We sell learning toys in Brazil and want a talking toy robot that teaches English and Portuguese words to children from three years.
It stands on a table or floor, talks, and moves while it plays. It has a head, arms and legs but does not walk.

1. Volume: 100,000 a year.
2. The teaching content is already recorded. It needs nine keys: four lit shapes (circle, square, hexagon, triangle), four plain colours and one large start key. It also needs red pictures of five by five dots, a two-way language switch, and a main switch for off, demonstration and play.
3. During play the upper body turns at least 10° to each side, 0.7 to 1.1 times a second on good cells, and the eyes blink. It always comes to rest facing front with its eyes open.
4. A child can pose the arms, and they stay where they are put.
5. Facing front, it fits a display box of 255 mm wide, 255 mm high and 95 mm deep inside. Mass with cells: at most 650 g.
6. Supply: 4.5 V from LR6 (AA) cells, which may be up to 14.5 x 50.5 mm. Only a tool opens the battery compartment. A cell put in backwards must pass no current.
7. Rough handling breaks nothing: a 50 N push on any key or projecting part, a 90 N pull along an arm, and a 2 N·m twist on the upper body, moving or stopped.
8. It stands on a 10° slope, whichever way it faces.
9. It must pass ABNT NBR NM 300 and IEC 62115.
10. Use is indoors and dry.
11. We have a toolroom, moulding, printing and assembly lines. Regular suppliers do die casting, sheet metal, turned parts, wire forms, rubber, blow moulding, textiles, electronics, motors and packaging.

---

**What the brief comes to**

The moving loads are small and the child's hands are not. The upper body, about 360 g, rocks through ±0.2 rad at 0.8 cycle/s. With an inertia near 0.001 kg·m² that takes 0.001 x 0.2 x (2π x 0.8)² = 5 mN·m. Friction on the waist thrust face adds 3.5 N x 0.2 x 14 mm = 10 mN·m. The child may apply 2 N·m, over a hundred times more. So the drive must yield, and what cannot yield must be strong.

**One motor for the dance and the blink**

1. *One motor or two.* A second motor in the head would allow free blinking, but it needs its own reduction, driver and leads through the neck. The lids need only a few mN·m, so one 130-size motor does both. The price is that the eyes blink once in every swing.

2. *Crank or reversing motor.* A reversing motor needs a bridge driver and end sensors, and draws its starting current twice a cycle. A crank that always turns one way needs one transistor. Its 3 mm throw, 15 mm from the waist axis, gives asin(3/15) = 11.5° to each side.

3. *Reduction.* A round belt on pulleys of 5 and 19 mm running diameter takes the fast first stage quietly. Spur stages of 10:38, 10:38 and 10:46 follow: 3.8 x 3.8 x 3.8 x 4.6 = 252. At 12,200 rpm on 3.7 V the crank turns at 48 rpm, or 0.8 cycle/s.

4. *Torque.* The crank is rated at 0.074 N·m. At the shortest fork radius that gives 0.074 / 3 mm x 12 mm = 0.30 N·m at the waist, against 0.015 needed.

5. *Coming to rest.* A timed stop would drift as the cells run down. The cam's lobe presses a microswitch once a turn, and the chip runs the motor until it closes. If the main switch cut the motor in mid-dance, the body could stay 11.5° aside or the eyes shut. So a live wire bypasses that switch to a transistor on the main board, by which the chip keeps the supply on until the microswitch closes, for three seconds at most. A full turn takes 60 / 48 = 1.25 s.

**A waist that a child may force**

6. *Clutch.* The last wheel is loose on the crank. Six ridges with 45° flanks, under a 9 to 11 N spring, let it click over at about 0.1 N·m.

7. *Dead centre.* At full swing the fork's force passes through the crank's axis, so the clutch cannot help. The pin then takes 2 N·m / 14.7 mm = 136 N. At its tip, 3.4 mm from the root, that is 463 N·mm on a 6 mm pin with a 2.8 mm core: 23 MPa, perhaps double at the root's small fillet, in acetal that yields near 65. Lugs in the chest stop the fork about a degree later.

8. *Bearing.* A hollow acetal journal, 20 mm across with 0.1 mm radial play, is trapped between the chest halves and screwed to the rear leg shell. Thrust flanges of 36 and 26 mm hold the chest down and steady it. Eight wires pass through the bore of nearly 15 mm with a slack bow; for ±11.5° no sliding contact is needed.

**Eyes that blink and reopen**

9. A face cam on the crank lifts a push rod 4.4 mm, which turns both lids 65° on a 4.1 mm lever. The lobe spans 120° of crank, so a blink takes 0.4 s. One light spring opens the lids and keeps the rod on the cam in any position of the toy. Weighted lids would need no spring, but would fail when the toy is tilted.

**Nine keys and 25 dots**

10. Each key stands on a silicone dome with a carbon pill. The dome is both spring and contact. The pill lands at 0.8 mm and the key stops at 1.2 mm, so a hard push goes into the board and not the contact. Tactile switches travel only about 0.25 mm, too little for the key's own stop to shield them from a hard push.

11. The dots are 4.8 mm red LEDs at 5.8 mm pitch behind a black mask and smoked window. Four white LEDs of 1.6 x 0.8 mm on the main board light the tinted shape keys. The triangle leaves only 0.1 mm between its sides and the dome, so each LED stands 4.5 mm above the dome's middle, toward the triangle's point.

**Standing up, and safe cells**

12. *Cells in the base or the chest.* My mass budget puts the centre of gravity near 94 mm with the cells in the base. In the chest three alkaline cells of 23 g would raise it by 69 g x 113 mm / 565 g = 14 mm, and the supply would start on the moving side. They go in the base. The pads reach 31 mm fore and aft; with the centre of gravity 5 mm off the middle, atan(26/94) = 15°.

13. *Contacts.* Plastic lips stand 0.7 mm ahead of each contact's dimple and leave a 6 mm gap. A plus pole enters; the flat end of a reversed cell does not. A 1.1 A resettable fuse sits on the plus terminal.

**Arms that pose and hold**

14. A flat acetal tongue enters each ball-shaped forearm, which swings 33° forward and back. A rubber pad gives the friction. The ribs that carry its two trunnions are 19.5 mm apart. A 90 N pull on the knuckles can run between them, 15 mm from one, so the other takes 69 N. At 4.6 mm that is 317 N·mm on 5.4 mm diameter: 21 MPa, perhaps double at the sharp root.

**Making 100,000 a year**

- Shells, trims, solid-coloured keys, lids and gearbox: injection-moulded ABS. The main shells are 1.8 mm thick and split front from rear, so no seam crosses the face and most holes follow the mould's opening.
- Visor, window and shape keys: moulded polycarbonate, for clarity.
- Gears, pulleys, crank, cam, rod, journal and tongues: moulded acetal, for sliding and wear.
- Key domes: compression-moulded silicone, cured onto the pill.
- Cell contacts: stamped brass, nickel-plated. Springs: coiled steel.
- Boards: FR4, with keyed plugs.
- Bought: motor, belt, knurled shafts, speaker, switches, LEDs, plugs, fuse, pads and screws.

**Order of assembly and service**

1. Press gears on shafts and build the clutch. Lay park switch, motor, belt, gears, crank and rod in the rear gearbox half, and close it.
2. Stack bezel, window, mask, keys, domes and main board in the front chest.
3. Lay journal and gearbox in the rear chest, plug the leads, close the chest and tie the harness under the journal.
4. Build the face into the front helmet, and ear cups and headband into the rear one. Close them on the neck; a ramp on the rod picks up the lids.
5. Build the forearms on their tongues, screw these to the rear shoulders, and close the shoulders on the chest.
6. Screw the sole into the base. Add the rear legs, the upper body and the front legs.
7. Fit the cells. The door slides 2.2 mm to bring its four hooks over the sole's floor, and a captive screw locks it. This is the only routine service.

**Check against the brief**

- Volume: every made piece has a production process, but 100,000 a year isn't shown yet. Mould cavities and the pace of the line, with 6.7 million screws a year, are to be worked out.
- Keys, dots and switches: met; nine keys, 25 dots, two-way and three-way switches. The shape keys' light is to be tested, on weak cells too.
- Speech: a 28 mm speaker of 0.5 W plays through slots in one leg; its loudness is to be tested.
- Swing: met, 11.5° each way, less about 1° if all the play adds up. Rate: 0.8 cycle/s at 3.7 V and about 0.9 on fresh cells, to be tested.
- Rest position: within about 5° of front by estimate, to be tested. Switched off in mid-dance, the toy still parks: the turn takes at most 1.25 s at 3.7 V, and the supply stays on for up to three. Held that long, or forced once it is off, the body can stay aside or the eyes shut until the next play. This is open: the buyer must say whether "always" covers it.
- Arms stay put: to be tested; pad friction varies.
- Box: met, at most about 235 wide, 230 high and 85 deep, with the elbows anywhere in their travel.
- Mass: 550 to 570 g by estimate, to be weighed.
- Cells: met for 4.5 V, tool access and reversed cells. A cell of the full 14.5 mm has only 0.07 mm to spare between cradle and door, which moulding tolerance can use up. The cradles must be cut higher, with 0.33 mm left to the bay's roof, and the fit is then to be tested.
- 50 N push: the aerial, the slimmest projection, sees 50 N x 5.7 mm on 4.8 mm diameter, 26 MPa in ABS of about 45, but perhaps 52 at the sharp edge of its foot. That is too much: the edge needs a fillet, and the V-groove under the tip, 3.6 mm across, a round bottom. Other places to be tested.
- 90 N pull: trunnions at 21 MPa nominal. A sideways component leans the tongue on its slot; to be tested. One screw keeps each tongue in its shoulder and takes the whole pull; its ABS boss has still to be calculated.
- 2 N·m twist: crank pin at 23 MPa nominal. The screws and shells behind it are to be tested.
- 10° slope: 15° by estimate, to be tested.
- Both standards: to be tested.
- Dry indoor use: met; there are no seals.

The weak spots I accept are 67 tapping screws to drive, a last gear mesh whose contact ratio may fall to about 1.12 at full play, and a blink tied to the swing.

design.py (build123d, millimetres) builds the pieces and their assembly, and ends with product, the parts list, where each made piece names the folder of its shop programs. Its other words: bodies: what moves as one, the first standing still; joins: how the copies of a body hold; joints: a tree, each at 0 in the pose drawn; stops: copies that meet at the end of a range; loops: pins that close a linkage; couples: gears, screws, belts and cables; followers: pushed along until they touch; springs: their two ends; cables: drawn only; order: each copy with the way it comes from, and how far; show: about six seconds of the product at work; set: formed after fitting; along: threaded on before the wire is fixed; bends: pressed aside as the other moves; yearly: how many are made in a year; spec: the ratings, loads, sizes and flows of such a product; drives: what moves each axis; tools: tool points with their payload. Part 1 of 4:

FILE: design.py
"""Bilingual talking toy robot: it swivels at the waist and blinks from one motor, and has nine keys and a dot display."""

import math
from functools import cache
from itertools import accumulate

from build123d import *


# Outlines are (x, z) as seen from the front. Points of two numbers lie on a smooth curve; a third number makes a corner of that radius.


def both(half):
    """A symmetric outline from its right half."""
    return (*half, *((-p[0], *p[1:]) for p in reversed(half) if p[0]))


def handed(points, hand):
    return tuple((hand * p[0], *p[1:]) for p in points)


def pair(*points):
    return tuple((hand * p[0], *p[1:]) for p in points for hand in (LEFT, RIGHT))


def either_side(*spans):
    return [(*sorted((hand * x0, hand * x1)), z0, z1) for x0, x1, z0, z1 in spans for hand in (LEFT, RIGHT)]


def oblong(x0, x1, z0, z1, r=0):
    return (x0, z0, r), (x1, z0, r), (x1, z1, r), (x0, z1, r)


def oval(at, wide, high, slant=0):
    c, s = math.cos(math.radians(slant)), math.sin(math.radians(slant))
    ring = [(wide / 2 * math.cos(k * math.pi / 6 + 0.3), high / 2 * math.sin(k * math.pi / 6 + 0.3)) for k in range(12)]
    return tuple((at[0] + u * c - v * s, at[1] + u * s + v * c) for u, v in ring)


FRONT, REAR, LEFT, RIGHT = -1, 1, -1, 1
WALL, GAP = 1.8, 0.2
DRAFT, FINE_DRAFT, PIN_DRAFT = 1, 0.8, 0.6
LEAN = 2.5  # draft of the sculpted shells at their seam
FAR = 50  # beyond every shell, in front and behind
LUG = 2.4  # thickness of the lugs that screws clamp between two shells
BOARD = 1.6
LIP_H, LIP_T, LIP_PLAY = 1.5, 1.2, 0.08  # the lip of each front shell, which enters the rear one

# Thread-forming screws: diameter, pilot, clearance hole, boss, bore of the well for head or boss
BIG = dict(d=2.6, pilot=2.05, clear=2.9, boss=5, bore=5.5)
SMALL = dict(d=2.2, pilot=1.75, clear=2.5, boss=4.3, bore=4.9)
WELL_WALL, WELL_FLOOR, COLLAR = 1.1, 1.6, 1.2

# Keys
KEY_TRAVEL, KEY_FLANGE, KEY_LIP, KEY_PLAY, KEY_WALL = 1.2, 1.2, 1, 0.25, 1.3
DOME_GAP, DOME_PRESSED = 0.8, 0.2  # the pill lands well before the key's stop, and the foot presses on the board
DOME_D, DOME_H, DOME_SOCKET, PLUNGER_D, PILL = 7, 4.2, 1, 2.4, (2.5, 0.5)

# Head
NECK_Z, NECK_WIDE, NECK_DEEP = 161.2, 49.5, 38
HELMET_RIM = both(((0, 224.3), (12, 223.3), (21, 220.8), (27.5, 217.4), (33.5, 212.2), (38, 205.5), (40.6, 197.5), (41, 189), (39.4, 179), (35.4, 170.5),
                   (30.3, 165.3), (23, 162.6), (12, 160), (0, 159.2)))
HELMET = HELMET_RIM, (0, 190), 33.5, (2.6, 2.4)
CREST, CREST_H = both(((0, 234), (9, 232), (12.4, 226), (11.8, 220.5), (9, 215.8), (5, 212.6), (0, 211.5))), 0.9
HELMET_LINES = ((26.4, 215), (21.8, 207.6)), ((33.2, 208.6), (25.6, 205.4))
LINE_W, LINE_DEEP = 0.7, 0.3
VISOR = both(((0, 208.3), (13, 207.3), (22, 205.1), (26.4, 202), (29.1, 194), (30.1, 185), (28.7, 179.8), (21.6, 175.2), (10.6, 171.2), (0, 169.9)))
VISOR_PROUD, VISOR_WALL, VISOR_TAB = 0.6, 1.2, (28, 31.8, 182, 190)
SMILE, SMILE_HALF = both(((0, 186), (16, 184), (23.5, 179), (21.5, 174), (15, 168.8), (7, 165.7), (0, 165))), 20.3
MOUTH_AT, MOUTH_D, MOUTH_HALF, CHEEK_LINE = (0, 181), 29, 8, ((7.3, 169.6), (9.3, 167.8))
FACE_Y, FACE_T = -18, 1.3
FACE_SCREWS, FACE_PROPS, FACE_PROP_D, FACE_PROP_Y = pair((7, 212)), pair((10.6, 176.5)), 3.4, 2  # the props also stop the opening lids
EYE_AT, EYE_SOCKET, EYE_SIZE, EYE_RIM, EYE_H = (9.8, 186), (11.6, 15.6), (9, 13), 0.8, 2.4
EYE_PEG, EYE_PEG_L = 3, 3.2
LID_X, LID_Y, LID_Z, LID_R, LID_WALL, LID_OPEN, LID_SWING = 10.6, FACE_Y + 7, 186.5, 14, 1, 35, 65
LID_WIDE, LID_OPENING, LID_SILL = 10, (18.8, 26.2), 188.9  # half the width of a lid's oval, and the opening in the face
LID_SHAFT, LID_LEVER, LID_BARREL, LID_SEAT, LID_CHEEK = 2.4, 4.1, 2.8, (19.5, 22.7), (8.4, 8.8)  # a cheek's distance from the lid's middle, and its radius
LID_CLAMP_AT, LID_CLAMP_Y, LID_CLAMP_T = (22, 181), LID_Y + 2.4, 1.5
SPRING_X, SPRING_ARM, SPRING_LEVER, SPRING_PIN, SPRING_POST = 26.7, (23.8, 25.1), 3.6, 1.6, (199.4, 2)  # the lid spring's hooks; the post: its height and size
LID_PIN = LID_Y + LID_LEVER * math.cos(math.radians(LID_OPEN)), LID_Z - LID_LEVER * math.sin(math.radians(LID_OPEN))
BAND = both(((0, 229.7), (11.8, 228.1), (20.8, 224.9), (28, 220.5), (36.3, 211.8), (41.9, 202.6), (44, 190), (30, 175), (0, 170)))
BAND_SECTION, BAND_END, BAND_NOTCH = ((0, 0), (2, 0.12), (4, 0.5), (5.5, 1.3)), 202.4, (28.2, 220.8)
BAND_ARCH = both(((0, 225.9, 60), (12.8, 224.4, 0), (12.8, 223.4, 0), (28, 219.8, 34), (37.9, 206.9, 26), (40, 201, 0), (40, 160, 0)))  # over helmet and crest
EAR_X, EAR_Z, EAR_D, EAR_FACE, EAR_CROWN, EAR_TIP, EAR_WALL = 38.4, 186, 32, 44.2, 19, 49.6, 1.6
EAR_SEAT = (EAR_X, 230, 0), (EAR_X, 176, 0), (33.9, 167, 0), (33.9, 140, 0), (0, 140, 0), (0, 230, 0)
EAR_SCREW = 31.5, EAR_Z
EAR_TABS = (EAR_Z - 3.5, EAR_Z + 3.5, 28), (EAR_Z + 9, EAR_Z + 13.5, 35.4)  # one for the screw, one against twisting: from, to and inner end
AERIAL_ROOT, AERIAL_TIP, AERIAL_D, AERIAL_RING = (43.3, 0, 193), (47, 0, 207.8), 4.4, 1.9  # the groove lies so far below the tip's centre
AERIAL_FOOT = (EAR_X, EAR_Z, 0), (EAR_TIP, EAR_Z, 0), (EAR_TIP, BAND_END - 0.1, 0), (EAR_X, BAND_END - 0.4, 0)
BOOM = ((27, 165.5), (31.2, 167.5), (35.2, 172), (37.3, 177), (37.7, 180.2), (36.3, 181.9), (34.5, 180.4), (33.8, 177.4), (32.2, 174), (29, 170.6), (25.6, 168.8), (24.6, 166.8))
BOOM_SECTION, BOOM_KNEE, BOOM_SLOPE = ((-1.6, 0.02), (0, 0.08), (1, 0.25), (1.7, 0.6), (2.1, 1.1)), 27, 30  # height above its back, and how much narrower
MIC_AT, MIC_D, MIC_Y = (24.6, 166.6), 7.8, -23.2
BOOM_PEG, BOOM_PEG_AT, BOOM_PEG_Y, BOOM_SCREW_Y = 1.8, (35.8, 178.6), -15, -18.3
NECK_SCREWS, BAND_SCREW, BAND_LUG_ROOT = pair((18.5, 165.7)), (20, 213), (22.6, 218.2)
HELMET_LIPS = [(-13, 13, 215, 230), *either_side((27.5, 34.5, 203, 220), (29.5, 42, 169.5, 175))]  # the stretches of the rim that have a lip

# Chest
WAIST_Z, FLOOR_T = 85.6, 2.5
CHEST_RIM = both(((0, 156.6), (15, 157), (25.7, 159.8), (33.6, 163.7), (40.4, 165.2), (44.8, 163.6), (48.6, 158.6), (52, 149), (53.9, 136), (54.2, 124.5),
                  (53.2, 115), (50, 105), (44.3, 95.4), (34.7, 86.9), (20, 82.3), (0, 81)))
CHEST = {FRONT: (CHEST_RIM, (0, 123), 36, (4.6, 2.7)), REAR: (CHEST_RIM, (0, 123), 33, (3.6, 2.6))}
CHEST_RIBS, CHEST_RIB, CHEST_RIB_H = ((-43, 131.8), (-43, 126.2), (43, 126), (43, 120.4)), (14.6, 4.2, 15), 0.7  # a rib: long, wide and its slant
CHEST_SCREWS, CHEST_MEET = pair((41, 158), (36, 97.3)), -8
SHOULDER_LUGS = ((47.5, 163), (54, 172.5)), ((53, 125.5), (59.5, 122))  # root and eye
CHEST_LIPS = either_side((43, 60, 106, 133), (44, 60, 145, 151.5), (26.5, 34, 150, 170))
WIRE_NOTCH = oblong(47, 58, 136, 143)
TRIM = both(((0, 98.5), (9, 97.8), (16.5, 95.8), (22, 93), (24.6, 91.2), (24.6, 89), (22, 87.4), (18, 85.8), (9, 83.5), (0, 83)))
TRIM_SUNK, TRIM_PROUD, TRIM_SCOOP = 0.8, 0.8, (1.4, 1.1, 0.4)  # the hollow round it: wider, higher and deep
TRIM_SCREWS, TRIM_Y, TRIM_BACK = pair((7, 93)), -24.9, -24.8
BEZEL = ((0, 147.6, 90), (-21.5, 145.6, 0.8), (-28.3, 153.5, 8.8), (-42.4, 141.6, 8.8), (-30.5, 127.5, 8.8), (-22.3, 134.4, 0.7), (-22.3, 116.2, 0.7),
         (-25.4, 121.6, 1.2), (-35.8, 121.6, 1.2), (-41.1, 112.5, 1.2), (-35.8, 103.4, 1.2), (-25.4, 103.4, 1.2), (-22.3, 108.6, 0.7), (-20.6, 104.3, 2),
         (0, 102.8, 90), (17, 104, 0.7), (18.2, 102.1, 0.9), (41, 102.1, 2.4), (28.8, 123, 2.4), (22.3, 111.6, 0.7), (22.3, 130, 0.7), (39.5, 130, 2),
         (39.5, 147.6, 2), (22, 147.6, 1), (20.6, 145.9, 0.7))
BEZEL_Y, BEZEL_CROWN_R = -38.2, 380
BEZEL_RIM, BEZEL_RIM_W, BEZEL_RIM_H = (*BEZEL[:4], (-30.5, 127.5, 7), BEZEL[5], (-22.3, 121.6, 1.8), *BEZEL[8:13], (-20.6, 104.3, 0.6), *BEZEL[14:]), 1.4, 1.1  # the chest rises round the bezel
DISPLAY_Z, DOT_PITCH, DOTS, DOT_D = 125.3, 5.8, 5, 4.8
WINDOW = both(((0, DISPLAY_Z + 20.2, 90), (18.8, DISPLAY_Z + 18.8, 4.5), (20.4, DISPLAY_Z, 90), (18.8, DISPLAY_Z - 18.8, 4.5), (0, DISPLAY_Z - 20.2, 90)))
SHAPE_AT = {"round": (-29.4, 140.5), "square": (30.8, 138.8), "hexagon": (-30.6, 112.5), "triangle": (28.8, 109.2)}
SHAPE_FORM = {"round": (6, 6.8, 6.6, 0), "square": (4, 6.7, 1.2, 45), "hexagon": (6, 6.7, 1.4, 0), "triangle": (3, 4.9, 1.5, 90)}  # corners, inner radius, rounding, turn
SHAPE_TOP, LENS_PITCH = -38.3, 2
KEY_LAMP, KEY_LAMP_UP = (1.6, 0.8, 0.6), 4.5  # the lamp under each shape key: its size, and how far above the dome's middle
KEY_SEAT, BEZEL_EAR, MASK_Y = -25, 1.5, -33.6
MAIN_Y = KEY_SEAT + KEY_FLANGE + KEY_TRAVEL
MAIN_SCREWS = pair((34.5, 125.6), (14.5, 98.8))
MAIN_BOARD = both(((39.5, 150, 2), (39.5, 102.4, 2), (19, 102.4, 1), (19, 94.8, 2), (10, 94.8, 2), (10, 102.4, 1)))

# Shoulders and arms, for the right side
PAD = (((42.6, 165.2), (48.3, 174.8), (56.3, 183), (64.2, 187.6), (72, 189), (82.1, 187.2), (92.2, 181.7), (100, 173.5), (105.1, 165.2), (107.1, 157.7),
        (105.1, 151), (99.9, 147), (93.5, 145.4), (85, 145.2), (76, 144.6), (64, 141.2), (53, 139), (43, 143), (39.5, 154)), (73, 165), 25.5, (3, 2.3))
UPPER_ARM = (((94.4, 149), (93.7, 139.5), (90.1, 130.5), (84.2, 122.9), (79.5, 118.6), (74, 115.7), (68, 114.1), (63, 114.2), (57.5, 116.3), (50, 123),
              (45, 136), (48, 152), (58, 163), (74, 167), (88, 161)), (70, 139), 20.5, (3, 2.4))
STUDS, STUD_D = ((86, 184), (97.6, 174.9)), 10.2
OVAL = {"upper": ((75.1, 179.8), (81.6, 177.4), (85.1, 170.4), (83, 162.8), (74.9, 155.7), (65.1, 152.4), (57.6, 152.6), (53.6, 157.9), (55.8, 165.9), (64.2, 175.4)),
        "lower": ((77.5, 148), (83.8, 145.8), (86.3, 140.2), (83.4, 133.2), (75.2, 128.3), (65.3, 126.4), (58.8, 127.8), (56, 132.2), (59.2, 139.5), (67.6, 145.5))}
OVAL_ON = {"upper": PAD, "lower": UPPER_ARM}
POD_LIPS = {PAD: [(63, 79, 180, 195), (98, 112, 164.5, 169)], UPPER_ARM: [(84, 100, 124.5, 133)]}
OVAL_RIM_W, OVAL_RIM_H, OVAL_PROUD = 1.9, 0.9, 2.2
OVAL_SEAT, POD_SCREW = -12, (97.5, 159)
POD_BOARD_Y = OVAL_SEAT + KEY_FLANGE + KEY_TRAVEL
POD_BOARD_AT, POD_BOARD_TILT, POD_CONTACT, POD_BOARD_HOLES = (71, 149.6), 11, 14, (-8.2, 18)
POD_BOARD = (-12, -8, 2), (-6, -20, 2), (6, -20, 2), (21.4, -2.2, 2), (21.4, 2.2, 2), (6, 20, 2), (-6, 20, 2), (-12, 8, 2)
ELBOW, ARM_TILT, ELBOW_POSE, ELBOW_SWING = (81.7, 0, 98.3), 23, 25, 33
CUFF_LOW, CUFF_WIDEST, CUFF_HIGH, CUFF_D = 13.6, 18, 21.7, 24.4  # along the arm, from the elbow
TONGUE_W, TONGUE_T = 13, 5.6
TONGUE_STEM, TONGUE_SCREW, TONGUE_SUNK, TRUNNION_D, TRUNNION_L = 11.8, 36.5, 1.8, 5.4, 12.4
BALL_R, BALL_WALL, BALL_DROP, BALL_OUT, HAND_DOWN, HAND_OUT = 25, 2, 14, 1.4, 51, 15.5
BALL_PANELS, BALL_PANEL_H = (((-5.4, -6, 2), (14, -6, 2), (13.6, 11, 9), (7, 28, 1), (-11, 28, 1), (-5.8, 14, 9)), ((17, -4, 1.5), (30, -4, 1), (30, 17, 1), (14.5, 17, 1.5))), 0.4
BALL_BADGE, SLOT_SIDE = ((20, 7), 3, 9), -3
BALL_SCREWS, TRUNNION_RIBS, BRAKE_PAD, BRAKE_SQUEEZE = pair((13.6, -11)), (-6.6, 12.9), (6, 3), 0.7
RIB_T, TRUNNION_PLAY = 2.6, 0.1
FINGERS, FINGER_D = ((7.8, 0), (-0.3, 3), (-8.4, -0.6)), 8  # each one's place across the hand, and how much longer it is
FINGER_BANDS = [FAR, *((a[0] + b[0]) / 2 for a, b in zip(FINGERS, FINGERS[1:])), -FAR]
FINGER_ROOT, FINGER_KNUCKLE, FINGER_TIP = (8.2, -16), (5.3, -28.8), (-6.8, -32.2)
FINGER_CREASE, KNUCKLE_CREASE_DEEP = 3.6, 0.15  # behind the centres of tip and knuckle
THUMB = oval((-15.4, 4.4), 12.4, 13.6, -20), (-18.2, 3), 21, (2.9, 3)
THUMB_BASE, THUMB_CREASE = -10.5, -24.5  # the crease is a step, so that the thumb leaves its mould
FINGER_SCREW, THUMB_SCREW = ((5.1, -0.3), -19), ((-15.4, 3.4), -13)  # place, and the floor of its well

# Legs
HIP_TOP = 85.2
HIPS = both(((0, 93), (20, 91.4), (34.2, 86.6), (40.8, 83), (44.1, 77.3), (44.4, 71.1), (41.7, 64.4), (36, 59.3), (22, 52.5), (0, 49.5))), (0, 72), 28.5, (3, 2.4)
TRUNK = both(((0, 72), (18, 69), (29, 58), (35, 42), (37, 20), (33, 0), (20, -10), (0, -12))), (0, 24), 29.5, (3.4, 2.4)
FOOT = (((33, 57.6), (40.5, 54.8), (48.4, 49.1), (55.1, 41.5), (59.6, 32.3), (61.7, 24.3), (62, 12), (53, -4), (35, -9), (17, -4), (8.5, 12), (9, 28), (14, 44), (23, 55)),
        (35, 16), 38.5, (2.4, 2.2))
TOE = ((35, 33.6), (41, 32), (45.2, 26.6), (46.6, 18), (45, 7), (35, 2), (25, 7), (23.4, 18), (24.8, 26.6), (29, 32)), (35, 18), 10, (5, 3)
TOE_BASE = -31
HIP_LINE = (43, 74.8), (33.1, 70.8), (28.4, 61.4)
CROTCH, CROTCH_Y = both(((18.6, 57.5, 3.5), (10.4, 32.4, 3.5))), -32.6
KNEE = (34.8, 61.6, 1.2), (38.8, 57.6, 1.2), (42.1, 43.8, 1.2), (35.6, 39.9, 1.2), (26.9, 39.7, 1.2), (20.1, 43, 1.2), (19.6, 56, 1.2)
KNEE_RIDGE, KNEE_CREASE = (34.4, -36.2, 50), (23.5, -34.8, 47.1)
KNEE_FACETS = (KNEE_RIDGE, (-0.16, -1, 0.13)), (KNEE_RIDGE, (0.6, -1, 0.2)), (KNEE_CREASE, (-0.8, -1, -0.17))  # a point of each, and the way it faces
KNEE_SCREW, KNEE_Y, KNEE_BACK = (31, 45.6), -21.2, -7
GRILLE, GRILLE_X, GRILLE_W = ((38.4, 15.2), (35.9, 17.4), (33.4, 19.2)), -35, 1.2  # height and length of each slot
SPEAKER_AT, SPEAKER_Y, SPEAKER_SCREW_R, SPEAKER_SCREW_TURN, SPEAKER_CLAMP_T = (-33.6, 36.2), -16, 17.8, 46, 1.6
SLIDER_SLOT, KNOB_SIZE, SLIDER_RIM = (8.8, 6.8), (8.2, 6.2), (1.3, 0.5)  # the slot is longer by the travel; the rim: wide and high
SLIDER_WAYS, SLIDER_TRAVEL = {FRONT: 2, REAR: 3}, {FRONT: 4, REAR: 6}
SLIDER_AT = {FRONT: (35, -30, 21.7), REAR: (0, 17.4, 45)}  # the faces of the language and power switches
SWITCH_HOLES, SWITCH_LEVER, KNOB_SEAT, KNOB_H = {FRONT: 19, REAR: 21}, (3, 5), 6.2, 12.4
HIP_SCREWS, HIP_MEET, BASE_LUGS = pair((35, 73)), -4, pair((51.5, 31))
HIP_LIPS, FOOT_LIPS = either_side((30, 50, 63, 68)), [(47, 65, 37, 47)]
STAR = both(((0, 92.2), (4.8, 91.2), (8, 87.8), (10.4, 84), (13.4, 81), (22.5, 78.8), (27.8, 76.4), (29.3, 73), (26.7, 69.2), (18.2, 61.7), (12.6, 53),
             (7.4, 43), (4, 39.8), (0, 39)))
STAR_Y, STAR_CROWN_R, STAR_WALL = -41, 115, 1.4
BUTTON_AT, BUTTON_D, BUTTON_Y, BUTTON_RINGS = (0, 68), 29.8, -42.8, (6.3, 12.3)
BUTTON_SEAT, BUTTON_GUIDE, BELT_SCREWS, BELT_BOARD_Y = -35.4, 11, pair((21.5, 73.4)), -22
BELT_BOARD = both(((25.5, 80, 2), (25.5, 68, 2), (9, 61, 1), (9, 54.6, 2)))
SWIVEL_ROOM = (0, HIP_TOP - 1.2, 0), (-30, HIP_TOP - 0.2, 0), (-33.6, 88, 0), (-36.8, 94, 0), (0, 94, 0)  # the chest swings behind the belt plate's top point

# Base
BASE_HALF, BASE_WAIST, BASE_EDGE, BASE_LOW = 42, 13, 1.2, 0.4
BASE = both(((5, 17.8, 0), (5.6, 20.6, 2), (12.4, 25.2, 5), (28.5, 14.3, 2), (41.5, 14.3, 2), (61.4, 26.8, 4), (67, 22, 6), (68.2, BASE_WAIST, 0), (66.8, 7.5, 2),
             (59.6, BASE_LOW, 2), (8.4, BASE_LOW, 2), (4, 2.4, 6)))
BASE_ROOM = both(((6.6, 16, 0), (7.2, 19.6, 0), (12.4, 22.6, 0), (28, 12.5, 0), (42, 12.5, 0), (61.2, 24.2, 0), (64.9, 21, 0), (65.2, 7.6, 0), (72, 7.6, 0), (72, -2, 0)))
BRIDGE_HALF, BRIDGE_Y = 5.3, 36.6
TOE_RECESS, TOE_RECESS_Y = ((11, -2, 0), (56, -2, 0), (50.1, 7.2, 0), (17.2, 7.2, 0)), 35.5
TOE_APRON = (11.1, 1.2, 0), (35, 1.2, 0), (33, 5.4, 0), (11, 5.4, 0)
SOLE_UNDER, SOLE_T = ((32.3, 4.5), (32.6, 1.2), (60, 1.2), (66, 7.4)), 1.8
SOLE_SCREWS, SOLE_WELL_Z, PADS, PAD_SIZE = pair((53.5, 12), (53.5, -12)), 6.4, pair((50, 27), (50, -27)), (10, 1.2)
CELL_D, CELL_L, CELL_PITCH, CELL_Z = 14.3, 50.3, 14.9, 11.8  # IEC LR6 (AA), 14.5 x 50.5 at most
BAY_HALF, BAY_TOP, BAY_WALL, CRADLE_X = (28.3, 22.6), 19.4, 1.5, 17
CONTACT_T, CONTACT_H, CONTACT_HALF, DIMPLE = 0.4, 13, 4.2, (2.2, 1.1)
TAB_W, TAB_L, TAB_Y, TAB_R, TAB_BEND = 3.6, {1: 6, 2: 3.6}, 8.6, 0.4, 60  # a tab's bend starts TAB_Y above the cell's axis
CONTACT_HOLE, CONTACT_HOLE_D = {1: 12.4, 2: 0}, 1.5  # the wire's eye, and the pilot hole of the die
CONTACT_X = BAY_HALF[0] - 0.12 - CONTACT_T
SLOT_W, SLOT_LOW, SLOT_GAP, NUB_GUARD = 1.06, 6.4, 6, 0.7  # the contacts' slots; their lips stand before the dimple, so that a reversed cell can't touch it
DOOR_T, DOOR_HALF, DOOR_ENDS, DOOR_SCREW_Y, NUT_KEEPER_Z = 1.7, 32, (-31.2, 28.3), -28.4, 9.4
DOOR_HOOKS, DOOR_HOOK, DOOR_SLIDE = pair((24, -28), (24, DOOR_ENDS[1])), (8, 1.5, 1.8), 2.2  # one at each corner: width, leg and toe
DOOR_SLOTS = (2.9, SOLE_T + 0.3), (5.2, 0.9)  # in the sole, for the screw's tip and for its retainer: wide and deep
DOOR_Z = SOLE_UNDER[0][1]
HOOK_Z = DOOR_Z + SOLE_T + 0.1

# Drive: one motor rocks the waist and shuts the eyelids; gears, cam and bearings are greased
JOURNAL_D, JOURNAL_BORE, JOURNAL_FLANGE, JOURNAL_PLAY = 20, 15, 26, 0.1
THRUST_D, THRUST_FLOAT, THRUST_SLOPE = 36, 0.12, 4  # the chest turns between two flat cones, which bear all round and still draw from the mould
SPOOL_Z = 83.9, 86.4, 87.9, 90.2  # the faces of both flanges, at the journal
JOURNAL_SCREWS, JOURNAL_LUG = pair((16, 75.6)), 6
HIP_SEAT, FORK_TOP = 82.1, 91.5
TIE_POST, TIE_Z, TIE_BAND = (-9.6, -7.8, 2), 68, (2.5, 1)  # the wires are tied to a post under the journal
CRANK_X, CRANK_THROW, CRANK_PIN, CRANK_D, CRANK_CORES = 15, 3, 6, 13, (2.8, 3.8, 65)  # the cores: size, radius and angle between them
SEAT_PLAY, SHAFT_PLAY, WHEEL_PLAY = 0.12, 0.08, 0.1  # on the diameter; the last mesh keeps a contact ratio of 1.12 at the worst
STEM_D, STEM_TOP, STEM_FLAT = 5.1, 121.4, (1.45, 1.5)  # the flat that clocks the cam: from the axis, and high
FORK_HALF, FORK_STOP, BOX_PROPS = 9, 13.6, (21.5, 26.5)
MODULE, PINION, WHEEL, LAST_WHEEL, SHIFT, BACKLASH = 0.5, 10, 38, 46, 0.35, 0.12
STAGE, LAST_STAGE = MODULE * (PINION + WHEEL) / 2, MODULE * (PINION + LAST_WHEEL) / 2
SHAFT_X = [CRANK_X - LAST_STAGE - k * STAGE for k in range(3)]
SHAFT_D, SHAFT_L, SHAFT_Z, KNURL_D = 2, 22, 97.6, 2.07
BOX_FLOOR, BOX_SHELF, BOX_TOP, BOX_HALF, BOX_WALL = 99.3, 121, 146, 14.2, 1.6
CRANK_Z, CLUTCH_Z, CLUTCH_TEETH, CLUTCH_H, CLUTCH_R, LAST_WHEEL_W = BOX_FLOOR + 0.1, 100.8, 6, 0.9, (3.8, 6.8), 3
GEAR_Z, PINION_W, WHEEL_W, GEAR_STEP = 100.2, 5, 2.2, 4.2
BELT_Z, BELT_D, PULLEY_R, PULLEY_W, MOTOR_X = 114.4, 1.2, (2.5, 9.5), 3.8, -37
CAM_HUB, CAM_HUB_Z, CAM_Z, CAM_R, CAM_TRACK, CAM_RISE, CAM_TOP = 7.6, 115, 123, 10, 3, 60, 128.2
CAM_LIFT = LID_LEVER * (math.sin(math.radians(LID_OPEN)) + math.sin(math.radians(LID_SWING - LID_OPEN)))
ROD, ROD_PLAY, ROD_FOOT, ROD_GUIDE = 3, 0.12, (125.6, 128.6), (1.1, 2.7)
ROD_RAMP = 5  # it picks up the lids' pin as the head is closed, wherever the cam stands
CELL_SPRING, CLUTCH_SPRING, LID_SPRING = (5.5, 0.5), (7, 0.7), (3, 0.25)  # outside and wire
GEARBOX = ((-46.4, 109.4, 1), (-28.2, 109.4, 1), (-28.2, 96.3, 1), (29.6, 96.3, 1), (29.6, 130, 1), (10.3, 130, 1), (10.3, 149, 1), (-5.8, 149, 1),
           (-5.8, BOX_SHELF, 1), (-46.4, BOX_SHELF, 1))
GEAR_ROOM = (-44.8, 111, 0), (-26.6, 111, 0), (-26.6, BOX_FLOOR, 0), (28, BOX_FLOOR, 0), (28, 118, 0), (-44.8, 118, 0)
CAM_ROOM = ((-4.2, BOX_SHELF, 0), (28, BOX_SHELF, 0), (28, CAM_TOP + GAP, 0), (8.7, CAM_TOP + GAP, 0), (8.7, BOX_TOP, 0), (-4.2, BOX_TOP, 0),
            (-4.2, 135.6, 0), (1.4, 135.6, 0), (1.4, 133.8, 0), (-4.2, 133.8, 0))
BOX_EARS = ((-16.5, 121.5), (-16.5, 123.7)), ((-28.7, 104), (-30.9, 104)), ((14.2, 130.5), (14.2, 132.7))  # root and screw
BOX_DOWELS, DOWEL_D, DOWEL_L = (((-40, 108.9), (-40, 106.7)), ((30.1, 121), (32.3, 121))), 2.4, 3  # root and dowel, a light press fit
BOX_MOUNTS = (-24.3, 139), (32.9, 112)
RATIO = PULLEY_R[1] / PULLEY_R[0] * (WHEEL / PINION) ** 2 * LAST_WHEEL / PINION

# Every lead ends in a JST PH plug, and no two on a board that could do harm are alike: piece, ways, board, and the middle of its pins there
PLUGS = {"legs": ("Legs plug", 8, "main", (0, -15.4)), "motor": ("Motor plug", 4, "main", (19, 22.3)),
         "left": ("Shoulder plug", 3, "main", (-19.5, 22.3)), "right": ("Shoulder plug", 3, "main", (33, 22.3)),
         "left keys": ("Shoulder plug", 3, LEFT, (4, 0)), "right keys": ("Shoulder plug", 3, RIGHT, (4, 0)),
         "harness": ("Harness plug", 8, "belt", (0, 9.2)), "cells": ("Cell plug", 2, "belt", (-13, 2)), "power": ("Switch plug", 3, "belt", (13, 2)),
         "feet": ("Speaker plug", 4, "belt", (0, -7.2))}
SIDE_ENTRY = "legs"  # the gearbox stands close behind this one; the others face the open shell

# Bought units
PLUG_PITCH = 2
SOCKET_TOP, SOCKET_SIDE, PLUG_OUT = (6, 1.7, 2.8), (4.8, 1.35, 6.25), 2  # height, and reach above and below the pins; the plug stands out of the mouth
MOTOR_D, MOTOR_FLATS, MOTOR_L, MOTOR_CAP, MOTOR_TABS, MOTOR_SHAFT_L, MOTOR_BOSS = 20.1, 15.1, 25, 5, 3, 9, (6.1, 1.6)
SHAFT_KNURL, MOTOR_KNURL = (7, 15), (4, 8)
FUSE_BODY, FUSE_PITCH, FUSE_LEAD = (14, 8.9, 3), 5.1, (0.5, 6)
SPEAKER_D = 28  # outside diameter
SPEAKER_H = 5  # depth over all
SPEAKER_RIM = 2  # width of the gasket on the rim
SPEAKER_RIM_H = 0.6  # gasket thickness
SPEAKER_TRAY = 2.6  # basket depth, rim to floor
SPEAKER_FLOOR = 22  # diameter of the basket's floor
SPEAKER_CUP = 13.5  # magnet cup diameter
SPEAKER_VENT = 2.2  # vents in the floor
PARK_L = 12.8  # case length
PARK_H = 6.5  # case height
PARK_T = 5.8  # case thickness
PARK_BELOW = 1.5  # mounting holes above the case's foot
PARK_PITCH = 6.5  # between the mounting holes
PARK_HOLE = 2  # mounting hole
PARK_PX = -1.5  # plunger from the middle, along x
PARK_PD = 1.6  # plunger diameter
PARK_TX = [-5.08, 0, 5.08]  # terminals along x
PARK_TERM_W = 1.2  # terminal width
PARK_TERM_L = 3.5  # terminal length
PARK_TERM_T = 0.5  # terminal thickness
PARK_EYE = 0  # hole in the terminal, 0 for none
PARK_HX = -5.4  # lever's hinge along x
PARK_HY = 5.3  # lever's hinge above the mounting holes
PARK_REACH = 10.8  # lever's length from its hinge
PARK_LIFT = 12.5  # lever's slope at rest
PARK_WIDE, PARK_LEAF, PARK_ROLL = 3.2, 0.3, 0.6  # lever's width and thickness, and the radius of its rolled end
PARK_TRAVEL, PARK_PRESSED = 10.5, 9.5  # degrees of the lever; it switches at 7.5
PARK_TURN = 72  # where the cam's lobe stands, under the lever's tip, when the chest faces front with open eyes
PARK_AT = (CRANK_X + CAM_R * math.cos(math.radians(PARK_TURN)) + PARK_HX + PARK_REACH,
           CAM_Z + CAM_LIFT + PARK_HY + PARK_REACH * math.sin(math.radians(PARK_LIFT - PARK_PRESSED)) + PARK_LEAF / 2)
PARK_Y = BOX_HALF - BOX_WALL  # it lies on the gearbox's rear wall, and the lobe runs along the lever from hinge to tip
SWITCH_BODY, SWITCH_PLATE = (9, 6.6, 6), (19, 0.5)  # both longer by the travel


def strap(a, b, wide, r=None):
    """A bar from a to b with rounded ends."""
    way = Vector(b[0] - a[0], b[1] - a[1]).normalized() * wide / 2
    r = wide * 0.4 if r is None else r
    return tuple((p[0] + e * way.X - s * way.Y, p[1] + e * way.Y + s * way.X, r) for p, e, s in ((a, -1, -1), (b, 1, -1), (b, 1, 1), (a, -1, 1)))


def sides(points):
    """The points of an outline, the step from each to the next, and 1 or -1 for the way it runs round."""
    spots = [Vector(p[0], 0, p[1]) for p in points]
    steps = [b - a for a, b in zip(spots, spots[1:] + spots[:1])]
    return spots, steps, math.copysign(1, sum(p.X * s.Z - p.Z * s.X for p, s in zip(spots, steps)))


def normals(points):
    _, steps, turn = sides(points)
    ways = [(steps[k - 1].normalized() * s.length + s.normalized() * steps[k - 1].length).normalized() for k, s in enumerate(steps)]
    return [Vector(w.Z, 0, -w.X) * turn for w in ways]


def curve(spots, points):
    """A closed curve through spots, paced like the outline that they come from."""
    return Wire([Edge.make_spline(spots, periodic=True, parameters=[0, *accumulate(s.length for s in sides(points)[1])])])


def outline(points, y=0, grow=0):
    spots, steps, turn = sides(points)
    if len(points[0]) == 2:
        return curve([p + n * grow + Vector(0, y, 0) for p, n in zip(spots, normals(points))], points)
    edges, ends = [], []
    for k, p in enumerate(spots):
        a, b = steps[k - 1].normalized(), steps[k].normalized()
        bend = math.atan2(a.X * b.Z - a.Z * b.X, a.dot(b))
        p += Vector(a.Z + b.Z, 0, -a.X - b.X) * (turn * grow / (1 + a.dot(b))) + Vector(0, y, 0)
        r = max(points[k][2] + grow * math.copysign(1, bend * turn), 0.3) if points[k][2] else 0
        back = r * math.tan(abs(bend) / 2)
        ends.append((p - a * back, p + b * back))
        if r:
            edges.append(Edge.make_three_point_arc(ends[k][0], p + (b - a).normalized() * r * (1 / math.cos(bend / 2) - 1), ends[k][1]))
    return Wire(edges + [Edge.make_line(ends[k - 1][1], e[0]) for k, e in enumerate(ends)])


def prism(points, y0, y1, grow=0, draft=DRAFT):
    """An outline drawn from y0 to y1. It has its size at y0 and narrows toward y1 by the draft; a negative draft widens it."""
    less = abs(y1 - y0) * math.tan(math.radians(draft))
    if not draft:
        return Solid.extrude(Face(outline(points, y0, grow)), (0, y1 - y0, 0))
    if len(points[0]) == 2:
        return Solid.make_loft([outline(points, y0, grow), outline(points, y1, grow - less)], ruled=True)
    if draft < 0:
        return prism(points, y1, y0, grow - less, -draft)
    face = Face(outline(points, y0, grow))
    return Solid.extrude_taper(face if face.normal_at().Y * (y1 - y0) > 0 else -face, (0, y1 - y0, 0), draft)


def post(at, d, y0, y1, draft=0):
    """A pin or hole along y, d across at y0."""
    plane, length = Plane((at[0], y0, at[1]), x_dir=(0.6, 0, 0.8), z_dir=(0, y1 - y0, 0)), abs(y1 - y0)
    return Solid.make_cone(d / 2, d / 2 - length * math.tan(math.radians(draft)), length, plane) if draft else Solid.make_cylinder(d / 2, length, plane)


def upright(x, y, d, z0, z1, draft=0):
    """A pin or hole along z, d across at z0."""
    return post((x, -y), d, z0, z1, draft).rotate(Axis.X, 90)


def block(x0, x1, y0, y1, z0, z1):
    (x0, x1), (y0, y1), (z0, z1) = sorted((x0, x1)), sorted((y0, y1)), sorted((z0, z1))
    return Solid.make_box(x1 - x0, y1 - y0, z1 - z0, Plane((x0, y0, z0)))


def standing(points, z0, z1, grow=0, draft=DRAFT):
    """An outline (x, y) in plan, drawn from z0 to z1."""
    return prism(tuple((p[0], -p[1], *p[2:]) for p in points), z0, z1, grow, draft).rotate(Axis.X, 90)


def across(points, x0, x1, draft=0):
    """An outline (y, z) in side view, drawn from x0 to x1."""
    return prism(points, -x0, -x1, draft=draft).rotate(Axis.Z, 90)


def twin(points, half, draft=FINE_DRAFT):
    """An outline drawn to both sides of the seam."""
    return prism(points, 0, -half, draft=draft) + prism(points, 0, half, draft=draft)


def rod(a, b, d, d_end=None):
    plane, length = Plane(a, z_dir=Vector(b) - Vector(a)), (Vector(b) - Vector(a)).length
    return Solid.make_cone(d / 2, d_end / 2, length, plane) if d_end else Solid.make_cylinder(d / 2, length, plane)


def turned(points):
    """A body of revolution about z from its section (radius, z), with corners as in an outline."""
    return Solid.revolve(Face(outline([(*p, 0)[:3] for p in points])), 360, Axis.Z)


def cushion(points, y0, y1, edge, grow=0, draft=FINE_DRAFT):
    """A prism whose far edge is rounded."""
    solid = prism(points, y0, y1, grow, draft)
    return solid.fillet(edge, solid.faces().sort_by(Axis.Y)[-1 if y1 > y0 else 0].edges())


def ball(at, r):
    """A sphere whose poles lie along y."""
    return Solid.make_sphere(r, Plane(at, x_dir=(-0.28, 0, -0.96), z_dir=(0, 1, 0)))


@cache
def dome(form, side, wall=0, base=0):
    """A sculpted half body on the plane y = base. form: its rim, the point under its crown, its depth, and how full it is at the crown and at the rim (2 is an ellipse).
    With wall, the surface that lies so far inside it."""
    rim, (cx, cz), depth, (crown, flank) = form
    centre, spots = Vector(cx, 0, cz), sides(rim)[0]
    lean = math.tan(math.radians(LEAN)) * depth / min((p - centre).length for p in spots)

    def profile(angle):
        c, s, low, high = math.cos(angle), math.sin(angle), 0, 2
        while high - low > 1e-10:
            r = (low + high) / 2
            low, high = (r, high) if (r * c) ** crown + (r * s) ** flank < 1 else (low, r)
        return r * c * (1 - lean * r * s), r * s * depth

    sections = []
    for k in range(10):
        (size, high), (size2, high2) = profile(k * math.pi / 20), profile(k * math.pi / 20 + 1e-3)
        ring = []
        for p, n in zip(spots, normals(rim)):
            out = (n * (high2 - high) + Vector(0, side * (size - size2) * (p - centre).dot(n), 0)).normalized() if k else n
            ring.append(centre + (p - centre) * size + Vector(0, base + side * high, 0) - out * wall)
        sections.append(curve(ring, rim))
    return Solid.make_loft([*sections, Vertex(cx, base + side * (depth - wall), cz)])


def boss(at, y, toward, screw=BIG):
    """A cored screw boss whose free end is at y."""
    return post(at, screw["boss"], y, toward * FAR, -FINE_DRAFT) - post(at, screw["pilot"], y, toward * FAR, PIN_DRAFT)


def well(at, y, toward, screw=BIG):
    """The outside of a cup whose floor ends at y. It takes a screw's head, or the boss of a trim."""
    return post(at, screw["bore"] + 2 * WELL_WALL, y, toward * FAR, -FINE_DRAFT)


def well_hole(at, y, toward, screw=BIG):
    floor = y + toward * WELL_FLOOR
    return post(at, screw["bore"], floor, toward * FAR, -FINE_DRAFT) + post(at, screw["clear"] + 0.1, floor, y - toward * 0.1, DRAFT)


def collar(at, y):
    """The rim of a well, which finds the boss of the other shell."""
    return post(at, BIG["bore"] + 2 * WELL_WALL, y, y - COLLAR, FINE_DRAFT) - post(at, BIG["boss"] + 0.25, y, y - COLLAR, -8)


def lug(root, eye, wide=7):
    return prism(strap(root, eye, wide), 0, -LUG) - post(eye, BIG["clear"], 0, -LUG, -DRAFT)


def lip_roots(form, spans):
    """What a front shell keeps inside its wall, under each stretch of its lip."""
    bore = prism(form[0], LIP_H, -24, -WALL - LIP_PLAY - LIP_T - GAP)
    return [prism(oblong(*span), LIP_H, -22, GAP, -DRAFT) - bore for span in spans]


def lips(form, spans):
    """Stretches of a lip that stand inside the rear shell's rim."""
    ring = prism(form[0], -0.5, LIP_H, 0.05 - WALL - LIP_PLAY, 6) - prism(form[0], -1, LIP_H + 1, -WALL - LIP_PLAY - LIP_T, -DRAFT)
    return [ring & prism(oblong(*span), -1, LIP_H + 1, draft=3) for span in spans]


def plunger(at, board, top):
    """The pin under a key, from the socket of its dome to the key's crown."""
    end = board - DOME_H + DOME_SOCKET
    return post(at, PLUNGER_D, end, top, -PIN_DRAFT)


def for_hand(part, hand):
    """A piece drawn for the right side, as it is made for that hand."""
    if hand == RIGHT:
        return part
    with BuildPart() as left:
        add(part.mirror(Plane.YZ))
    return left.part


def neck(side, z0, z1, wall=0):
    """Half of the oval neck."""
    wide, deep = NECK_WIDE / 2 - wall, NECK_DEEP / 2 - wall
    turns = [k * math.pi / 8 for k in range(9)]
    arc = Edge.make_spline([(wide * math.cos(t) * (1 - 0.03 * math.sin(t)), side * deep * math.sin(t), z0) for t in turns], tangents=[(-0.05, side, 0), (-0.05, -side, 0)])
    return Solid.extrude(Face(Wire([arc, Edge.make_line(arc @ 1, arc @ 0)])), (0, 0, z1 - z0))


def helmet_body(side, wall=0):
    """The helmet with its flats for the ear cups, and the stub of the neck."""
    with BuildPart() as body:
        add(dome(HELMET, side, wall))
        add(neck(side, NECK_Z - 8, NECK_Z + 12, wall))
        add(prism(oblong(wall + 0.1 - EAR_X, EAR_X - 0.1 - wall, NECK_Z + 0.1 - 4 * wall, 240), 0, side * FAR, draft=FINE_DRAFT), mode=Mode.INTERSECT)
    return body.part


def helmet_shell(side, inside, outside=()):
    with BuildPart() as shell:
        add(helmet_body(side))
        add([prism(CREST, 0, side * FAR) & dome(HELMET, side, -CREST_H), *outside])
        with BuildPart(mode=Mode.SUBTRACT):
            add(helmet_body(side, WALL))
            add(inside, mode=Mode.SUBTRACT)
    return shell.part


def boom_back(x):
    """The y of the stalk's back, which slopes toward the ear."""
    return MIC_Y + (x - BOOM_KNEE) * math.tan(math.radians(BOOM_SLOPE))


def behind_boom():
    return standing(((0, MIC_Y, 0), (BOOM_KNEE, MIC_Y, 0), (FAR, boom_back(FAR), 0), (FAR, FAR, 0), (0, FAR, 0)), 140, 210, draft=0)


def boom_ledge():
    """The ledge on the helmet that the boom lies on, and the pedestal of the microphone."""
    return (prism(BOOM, MIC_Y - 1, 0, draft=-PIN_DRAFT) + post(MIC_AT, MIC_D, MIC_Y - 1, 0, -PIN_DRAFT)) & behind_boom()


def scribed(lines, form):
    """Shallow panel lines on the front of a sculpted body, on both sides."""
    with BuildPart() as grooves:
        add([prism(strap(*handed(line, hand), LINE_W, 0), -4, -34, draft=-0.3) for line in lines for hand in (LEFT, RIGHT)])
        add(dome(form, FRONT, LINE_DEEP), mode=Mode.SUBTRACT)
    return grooves.part


def make_helmet_front():
    inside = [boss(at, -LUG, FRONT) for at in NECK_SCREWS + pair(BAND_SCREW)] + [boss(at, FACE_Y - VISOR_WALL, FRONT, SMALL) for at in FACE_SCREWS]
    inside += [post(MIC_AT, MIC_D - 0.6, BOOM_SCREW_Y, -FAR, -FINE_DRAFT), *lip_roots(HELMET, HELMET_LIPS)]
    with BuildPart() as helmet:
        add(helmet_shell(FRONT, inside, [boom_ledge()]))
        add(lips(HELMET, HELMET_LIPS))
        for window in (VISOR, SMILE):
            add(prism(window, FACE_Y, -FAR, draft=FINE_DRAFT), mode=Mode.SUBTRACT)
        add(scribed(HELMET_LINES, HELMET), mode=Mode.SUBTRACT)
        for hand in (LEFT, RIGHT):  # notches for the lugs of headband and ear cups
            add(prism(handed(strap(BAND_LUG_ROOT, BAND_SCREW, 7), hand), 0, -LUG, 0.35, 3), mode=Mode.SUBTRACT)
            add([prism(handed(oblong(34, 42, z0, z1), hand), 0, -LUG - GAP, 0.4, 3) for z0, z1, _ in EAR_TABS], mode=Mode.SUBTRACT)
        with BuildPart(mode=Mode.SUBTRACT):  # the boom's boss, its peg, and the way for its screw
            add(post(MIC_AT, SMALL["boss"] + GAP, BOOM_SCREW_Y - WELL_FLOOR, MIC_Y - 1, -FINE_DRAFT))
            add(post(MIC_AT, SMALL["clear"], BOOM_SCREW_Y, MIC_Y, DRAFT))
            add(post(MIC_AT, SMALL["bore"] - 0.3, BOOM_SCREW_Y, 1, -PIN_DRAFT))
            add(post(BOOM_PEG_AT, BOOM_PEG + 0.1, BOOM_PEG_Y + 0.3, MIC_Y, -PIN_DRAFT))
    return helmet.part


def make_helmet_rear():
    screws = NECK_SCREWS + pair(BAND_SCREW)
    inside = [well(at, 0, REAR) for at in screws] + [boss(at, 0, REAR) for at in pair(EAR_SCREW)] + [post(at, 3, FACE_PROP_Y + 0.05, FAR, -PIN_DRAFT) for at in FACE_PROPS]
    with BuildPart() as helmet:
        add(helmet_shell(REAR, inside))
        add([well_hole(at, 0, REAR) for at in screws], mode=Mode.SUBTRACT)
    return helmet.part


def face_ears(y0, y1):
    return [prism(strap(at, (at[0], at[1] - 3), 5.6), y0, y1) for at in FACE_SCREWS]


def make_visor():
    with BuildPart() as visor:
        add(prism(VISOR, FACE_Y, -FAR, -0.15, FINE_DRAFT) & dome(HELMET, FRONT, -VISOR_PROUD))
        add(face_ears(FACE_Y, FACE_Y - VISOR_WALL))
        for hand in (LEFT, RIGHT):  # tabs behind the helmet's rim
            add(prism(handed(oblong(*VISOR_TAB), hand), FACE_Y, -FAR) & dome(HELMET, FRONT, WALL + 0.1))
        add(prism(VISOR, FACE_Y, -FAR, -0.15 - VISOR_WALL, FINE_DRAFT) & dome(HELMET, FRONT, VISOR_WALL - VISOR_PROUD), mode=Mode.SUBTRACT)
        add([post(at, SMALL["clear"], FACE_Y, FACE_Y - VISOR_WALL, -DRAFT) for at in FACE_SCREWS], mode=Mode.SUBTRACT)
    return visor.part

def make_face_plate():
    back, root = FACE_Y + FACE_T, FACE_Y + FACE_T / 2
    with BuildPart() as face:
        add(prism(VISOR, FACE_Y, back, 1.2, 0) + prism(SMILE, FACE_Y, back, 0.3, 0))
        add(face_ears(FACE_Y, back))
        for hand in (LEFT, RIGHT):
            eye, clamp = handed((EYE_AT, LID_CLAMP_AT), hand)
            with BuildPart(mode=Mode.SUBTRACT):  # the opening for the lid
                add(prism(oval((hand * LID_X, LID_Z), *LID_OPENING), back, FACE_Y, draft=-3))
                add(prism(oblong(-30, 30, LID_SILL, 205), back, FACE_Y, draft=-3), mode=Mode.INTERSECT)
                add(prism(oval(eye, *EYE_SOCKET), back + GAP, FACE_Y - GAP, 0.1, 3), mode=Mode.SUBTRACT)
            add(post(eye, EYE_PEG + 2, back, FACE_Y + EYE_PEG_L - 0.8, DRAFT))
            add(post(eye, EYE_PEG + GAP, FACE_Y, FACE_Y + EYE_PEG_L), mode=Mode.SUBTRACT)
            with BuildPart():  # seat of the trunnion, and the boss of its clamp
                add(prism(handed(oblong(*LID_SEAT, LID_CLAMP_AT[1], LID_Z + 2.3), hand), back, LID_CLAMP_Y, draft=PIN_DRAFT))
                add(post(clamp, SMALL["boss"] + GAP, back, LID_CLAMP_Y, DRAFT))
                add(prism(oblong(-30, 30, LID_Z - LID_SHAFT / 2, LID_Z + LID_SHAFT / 2), LID_Y - LID_SHAFT / 2 - 0.1, LID_CLAMP_Y, 0.08, -DRAFT), mode=Mode.SUBTRACT)
                add(post(clamp, SMALL["pilot"], LID_CLAMP_Y, back, PIN_DRAFT), mode=Mode.SUBTRACT)
            add(prism(oval(eye, *EYE_SOCKET), FACE_Y, FACE_Y - EYE_RIM, -0.25, 0) - prism(oval(eye, *EYE_SIZE), FACE_Y, FACE_Y - EYE_RIM, 0.1, 0))
        add([post(at, FACE_PROP_D, back, FACE_PROP_Y, PIN_DRAFT) for at in FACE_PROPS])
        add(post((SPRING_X, SPRING_POST[0]), SPRING_POST[1], back, LID_Y + 1, PIN_DRAFT))
        add([post(at, SMALL["clear"], FACE_Y, back, -DRAFT) for at in FACE_SCREWS], mode=Mode.SUBTRACT)
        with BuildPart():  # the wall of the dish, inside the visor
            add(prism(VISOR, root, -FAR, -0.3 - VISOR_WALL, FINE_DRAFT) & dome(HELMET, FRONT, VISOR_WALL - VISOR_PROUD + 0.3))
            add(prism(VISOR, back, -FAR, -1.7 - VISOR_WALL, -FINE_DRAFT), mode=Mode.SUBTRACT)
        with BuildPart():  # the chin with the smile
            add(prism(SMILE, root, -FAR, -0.15, FINE_DRAFT) & dome(HELMET, FRONT, GAP))
            add(prism(oblong(-SMILE_HALF, SMILE_HALF, 160, 178), back, -FAR), mode=Mode.INTERSECT)
            add(prism(VISOR, back, -FAR, 0, -FINE_DRAFT), mode=Mode.SUBTRACT)
            with BuildPart(mode=Mode.SUBTRACT):
                add(post(MOUTH_AT, MOUTH_D, -20, -34, -0.5) - post(MOUTH_AT, MOUTH_D - LINE_W, -20, -34, 0.5))
                add(prism(oblong(-MOUTH_HALF, MOUTH_HALF, 160, 175), -20, -34, draft=-DRAFT), mode=Mode.INTERSECT)
                add(prism(strap(*CHEEK_LINE, LINE_W - GAP, 0), -20, -34, draft=-0.5))
                add(dome(HELMET, FRONT, GAP + LINE_DEEP), mode=Mode.SUBTRACT)
        add(prism(oblong(-6.5, 6.5, 167, 168.6, 0.6), back + 1, -21.6), mode=Mode.SUBTRACT)
    return face.part


def make_eye():
    with BuildPart() as eye:
        add(dome((oval((0, 0), *EYE_SIZE), (0, 0), EYE_H - EYE_RIM, (2.2, 1.5)), FRONT, 0, -EYE_RIM))
        add(prism(oval((0, 0), *EYE_SIZE), -EYE_RIM, 0, draft=3))
        add(post((0, 0), EYE_PEG, 0, EYE_PEG_L - 1.1))
        add(post((0, 0), EYE_PEG, EYE_PEG_L - 1.1, EYE_PEG_L - 0.8, 45))
    return eye.part


def lid_body(wall=0):
    """Half an oval body about x, with a flat cheek on each side."""
    cheek = LID_CHEEK[0] - wall
    with BuildPart() as body:
        with BuildSketch(Plane.XZ):
            Ellipse(LID_WIDE - wall, LID_R - wall)
            Rectangle(2 * LID_WIDE, LID_R + 1, align=(Align.CENTER, Align.MIN), mode=Mode.INTERSECT)
        revolve(axis=Axis.X, revolution_arc=180)
        add(prism(oblong(-cheek, cheek, -20, 20), 0, -20, draft=2), mode=Mode.INTERSECT)
    return body.part


def lid_relief():
    """What is cut from the cheeks, so that the lids pass over the face."""
    return rod((-LID_X - LID_WIDE, 0, 0), (LID_X + LID_WIDE, 0, 0), 2 * LID_CHEEK[1]) & across(((0, -FAR, 0), (0, -1.5, 0), (-LID_R, -1.2, 0), (-LID_R, -FAR, 0)), -FAR, FAR)


def make_eyelids():
    """Two half shells on one axis, x. Their edges lead at -z, where the cheeks are cut away; at +z the pin for the push rod joins them."""
    cheek = LID_CHEEK[0]
    with BuildPart() as lids:
        with Locations((-LID_X, 0, 0), (LID_X, 0, 0)):
            add(lid_body() - lid_body(LID_WALL))
        add(lid_relief(), mode=Mode.SUBTRACT)
        add([rod((hand * (LID_X + cheek - LID_WALL * 0.7), 0, 0), (hand * (LID_SEAT[1] + 1), 0, 0), LID_SHAFT) for hand in (LEFT, RIGHT)])
        add(rod((cheek - LID_X - LID_WALL, 0, LID_LEVER), (LID_X - cheek + LID_WALL, 0, LID_LEVER), LID_BARREL))
        (inner, outer), head = SPRING_ARM, 2 * SPRING_X - SPRING_ARM[1]  # an arm on the right trunnion, with a headed pin for the spring
        add(rod((LID_SEAT[1], 0, 0), (outer - GAP, 0, 0), LID_SHAFT))
        add(twin(oblong(inner, outer, -SPRING_LEVER - 1.2, LID_SHAFT / 2 + 0.1), LID_SHAFT / 2 + 0.1))
        add([rod((x0, 0, -SPRING_LEVER), (x1, 0, -SPRING_LEVER), d) for x0, x1, d in ((inner + GAP, head, SPRING_PIN), (head, head + 0.9, SPRING_PIN + 1))])
    return lids.part


def make_lid_clamp():
    reach = LID_Z - LID_CLAMP_AT[1]
    with BuildPart() as clamp:
        add(prism(strap((0, 0), (0, reach), 4.6), 0, LID_CLAMP_T))
        add(prism(oblong(-1.6, 1.6, reach - 1.15, reach + 1.15), 0, LID_Y + LID_SHAFT / 2 + 0.1 - LID_CLAMP_Y))
        add(post((0, 0), SMALL["clear"], 0, LID_CLAMP_T, -DRAFT), mode=Mode.SUBTRACT)
    return clamp.part


def make_headband():
    with BuildPart() as band:
        add(Solid.make_loft([outline(BAND, y, -less) for y, less in sorted({(side * y, less) for y, less in BAND_SECTION for side in (FRONT, REAR)})]))
        add(twin(oblong(-FAR, FAR, BAND_END, 240), 6), mode=Mode.INTERSECT)
        for side in (FRONT, REAR):
            add(prism(BAND_ARCH, 0, side * 6, draft=-DRAFT), mode=Mode.SUBTRACT)
            for x, z in pair(BAND_NOTCH):
                out = math.copysign(1, x)
                add(prism(((x - out * 0.7, z - 1, 0), (x + out * 1.6, z + 0.3, 0), (x - out * 0.2, z + 1.6, 0)), 0, side * 6, draft=-3), mode=Mode.SUBTRACT)
        add([lug(*handed((BAND_LUG_ROOT, BAND_SCREW), hand)) for hand in (LEFT, RIGHT)])
    return band.part


def ear_body(wall=0):
    rim, face, crown, tip = EAR_D / 2 - wall, EAR_FACE - wall, EAR_CROWN / 2 - wall * 0.7, EAR_TIP - wall
    cap = (crown ** 2 + (tip - face) ** 2) / (2 * (tip - face))
    with BuildPart() as body:
        add(turned(((0, 30), (rim + 0.3, 30), (rim, face, 5.4 - wall), (0, face))))
        add(Solid.make_sphere(cap, Plane((0, 0, tip - cap))) & block(-FAR, FAR, -FAR, FAR, face - 1, FAR * 2))
    return body.part.rotate(Axis.Z, 135).rotate(Axis.Y, 90).translate((0, 0, EAR_Z))


def ear_rib():
    """A rib across the cup, with the tabs that enter the helmet."""
    spans = *EAR_TABS, (EAR_Z - EAR_D / 2, EAR_Z + EAR_D / 2, EAR_X + 0.6)
    return Part() + [across(oblong(-LUG - 0.15, 0.15, z0 - GAP, z1 + GAP), EAR_TIP - 1.3, x, PIN_DRAFT) for z0, z1, x in spans]


def ear_hole():
    return post(EAR_SCREW, BIG["clear"], 0.5, -FAR, -PIN_DRAFT)


def make_ear_cup(hand):
    """The right one carries the aerial."""
    with BuildPart() as cup:
        add(ear_body())
        if hand == RIGHT:
            add(rod(AERIAL_ROOT, AERIAL_TIP, AERIAL_D + 1.6, AERIAL_D - 0.3))
            ring = (AERIAL_D / 2 - LINE_DEEP - 0.1, AERIAL_RING), (AERIAL_D / 2 + 0.4, AERIAL_RING - 0.7), (AERIAL_D / 2 + 0.4, AERIAL_RING + 0.7)
            add(Plane(AERIAL_TIP, z_dir=Vector(AERIAL_ROOT) - Vector(AERIAL_TIP)) * turned(ring), mode=Mode.SUBTRACT)
            add(Solid.make_sphere(AERIAL_D / 2 + 0.1, Plane(AERIAL_TIP, z_dir=(1, 0, 0))))
            add(across(oblong(-3.3, 3.3, EAR_Z + 10, BAND_END + 2), EAR_X, AERIAL_TIP[0] - 1.6, 2) & prism(AERIAL_FOOT, -5, 5, draft=0))
        add(prism(EAR_SEAT, -FAR, FAR, draft=0), mode=Mode.SUBTRACT)
        add(ear_body(EAR_WALL), mode=Mode.SUBTRACT)
        add(ear_rib() & ear_body(EAR_WALL / 2) + block(20, EAR_X, -5, 5, EAR_Z - 5, EAR_Z + 5))
        add(ear_hole(), mode=Mode.SUBTRACT)
    return for_hand(cup.part, hand)


def make_boom():
    """It lies flat on the helmet's ledge, screwed from inside at the microphone and pegged at the ear."""
    rim = list(zip(sides(BOOM)[0], normals(BOOM)))
    rings = [[p - n * less + Vector(0, boom_back((p - n * less).X) - high, 0) for p, n in rim] for high, less in BOOM_SECTION]
    with BuildPart() as boom:
        add(Solid.make_loft([curve(ring, BOOM) for ring in rings]))
        add(ball((MIC_AT[0], MIC_Y, MIC_AT[1]), MIC_D / 2))
        add(behind_boom(), mode=Mode.SUBTRACT)
        add(post(MIC_AT, SMALL["boss"], BOOM_SCREW_Y - WELL_FLOOR, MIC_Y - 1, -FINE_DRAFT))
        add(post(BOOM_PEG_AT, BOOM_PEG, BOOM_PEG_Y, boom_back(BOOM_PEG_AT[0]) - 0.8, -PIN_DRAFT))
        add(trim_pilot(MIC_AT, BOOM_SCREW_Y), mode=Mode.SUBTRACT)
    return boom.part


def chest_body(side, wall=0):
    with BuildPart() as body:
        add(dome(CHEST[side], side, wall))
        add(neck(side, NECK_Z - 15, NECK_Z + 3, wall) & prism(oblong(-FAR, FAR, 140, NECK_Z - 0.1 - wall), 0, side * FAR, draft=PIN_DRAFT))
        add(prism(oblong(-60, 60, 60, WAIST_Z + (FLOOR_T if wall else 0)), 0, side * FAR, draft=-PIN_DRAFT), mode=Mode.SUBTRACT)  # flat at the waist
    return body.part


def chest_room(side, inside):
    """The room in a chest half, with the lug that stops the fork just beyond the crank's swing, and two ribs that back the crank's bearing."""
    with BuildPart() as room:
        add(chest_body(side, WALL))
        add(prism(oblong(17.5, 19.5, WAIST_Z, FORK_TOP - 0.5), side * FORK_STOP, side * FAR, draft=-PIN_DRAFT), mode=Mode.SUBTRACT)
        add([prism(oblong(x - 0.7, x + 0.7, WAIST_Z, BOX_FLOOR + 1.6), side * (BOX_HALF + 0.1), side * FAR, draft=-PIN_DRAFT) for x in BOX_PROPS], mode=Mode.SUBTRACT)
        add(inside, mode=Mode.SUBTRACT)
    return room.part
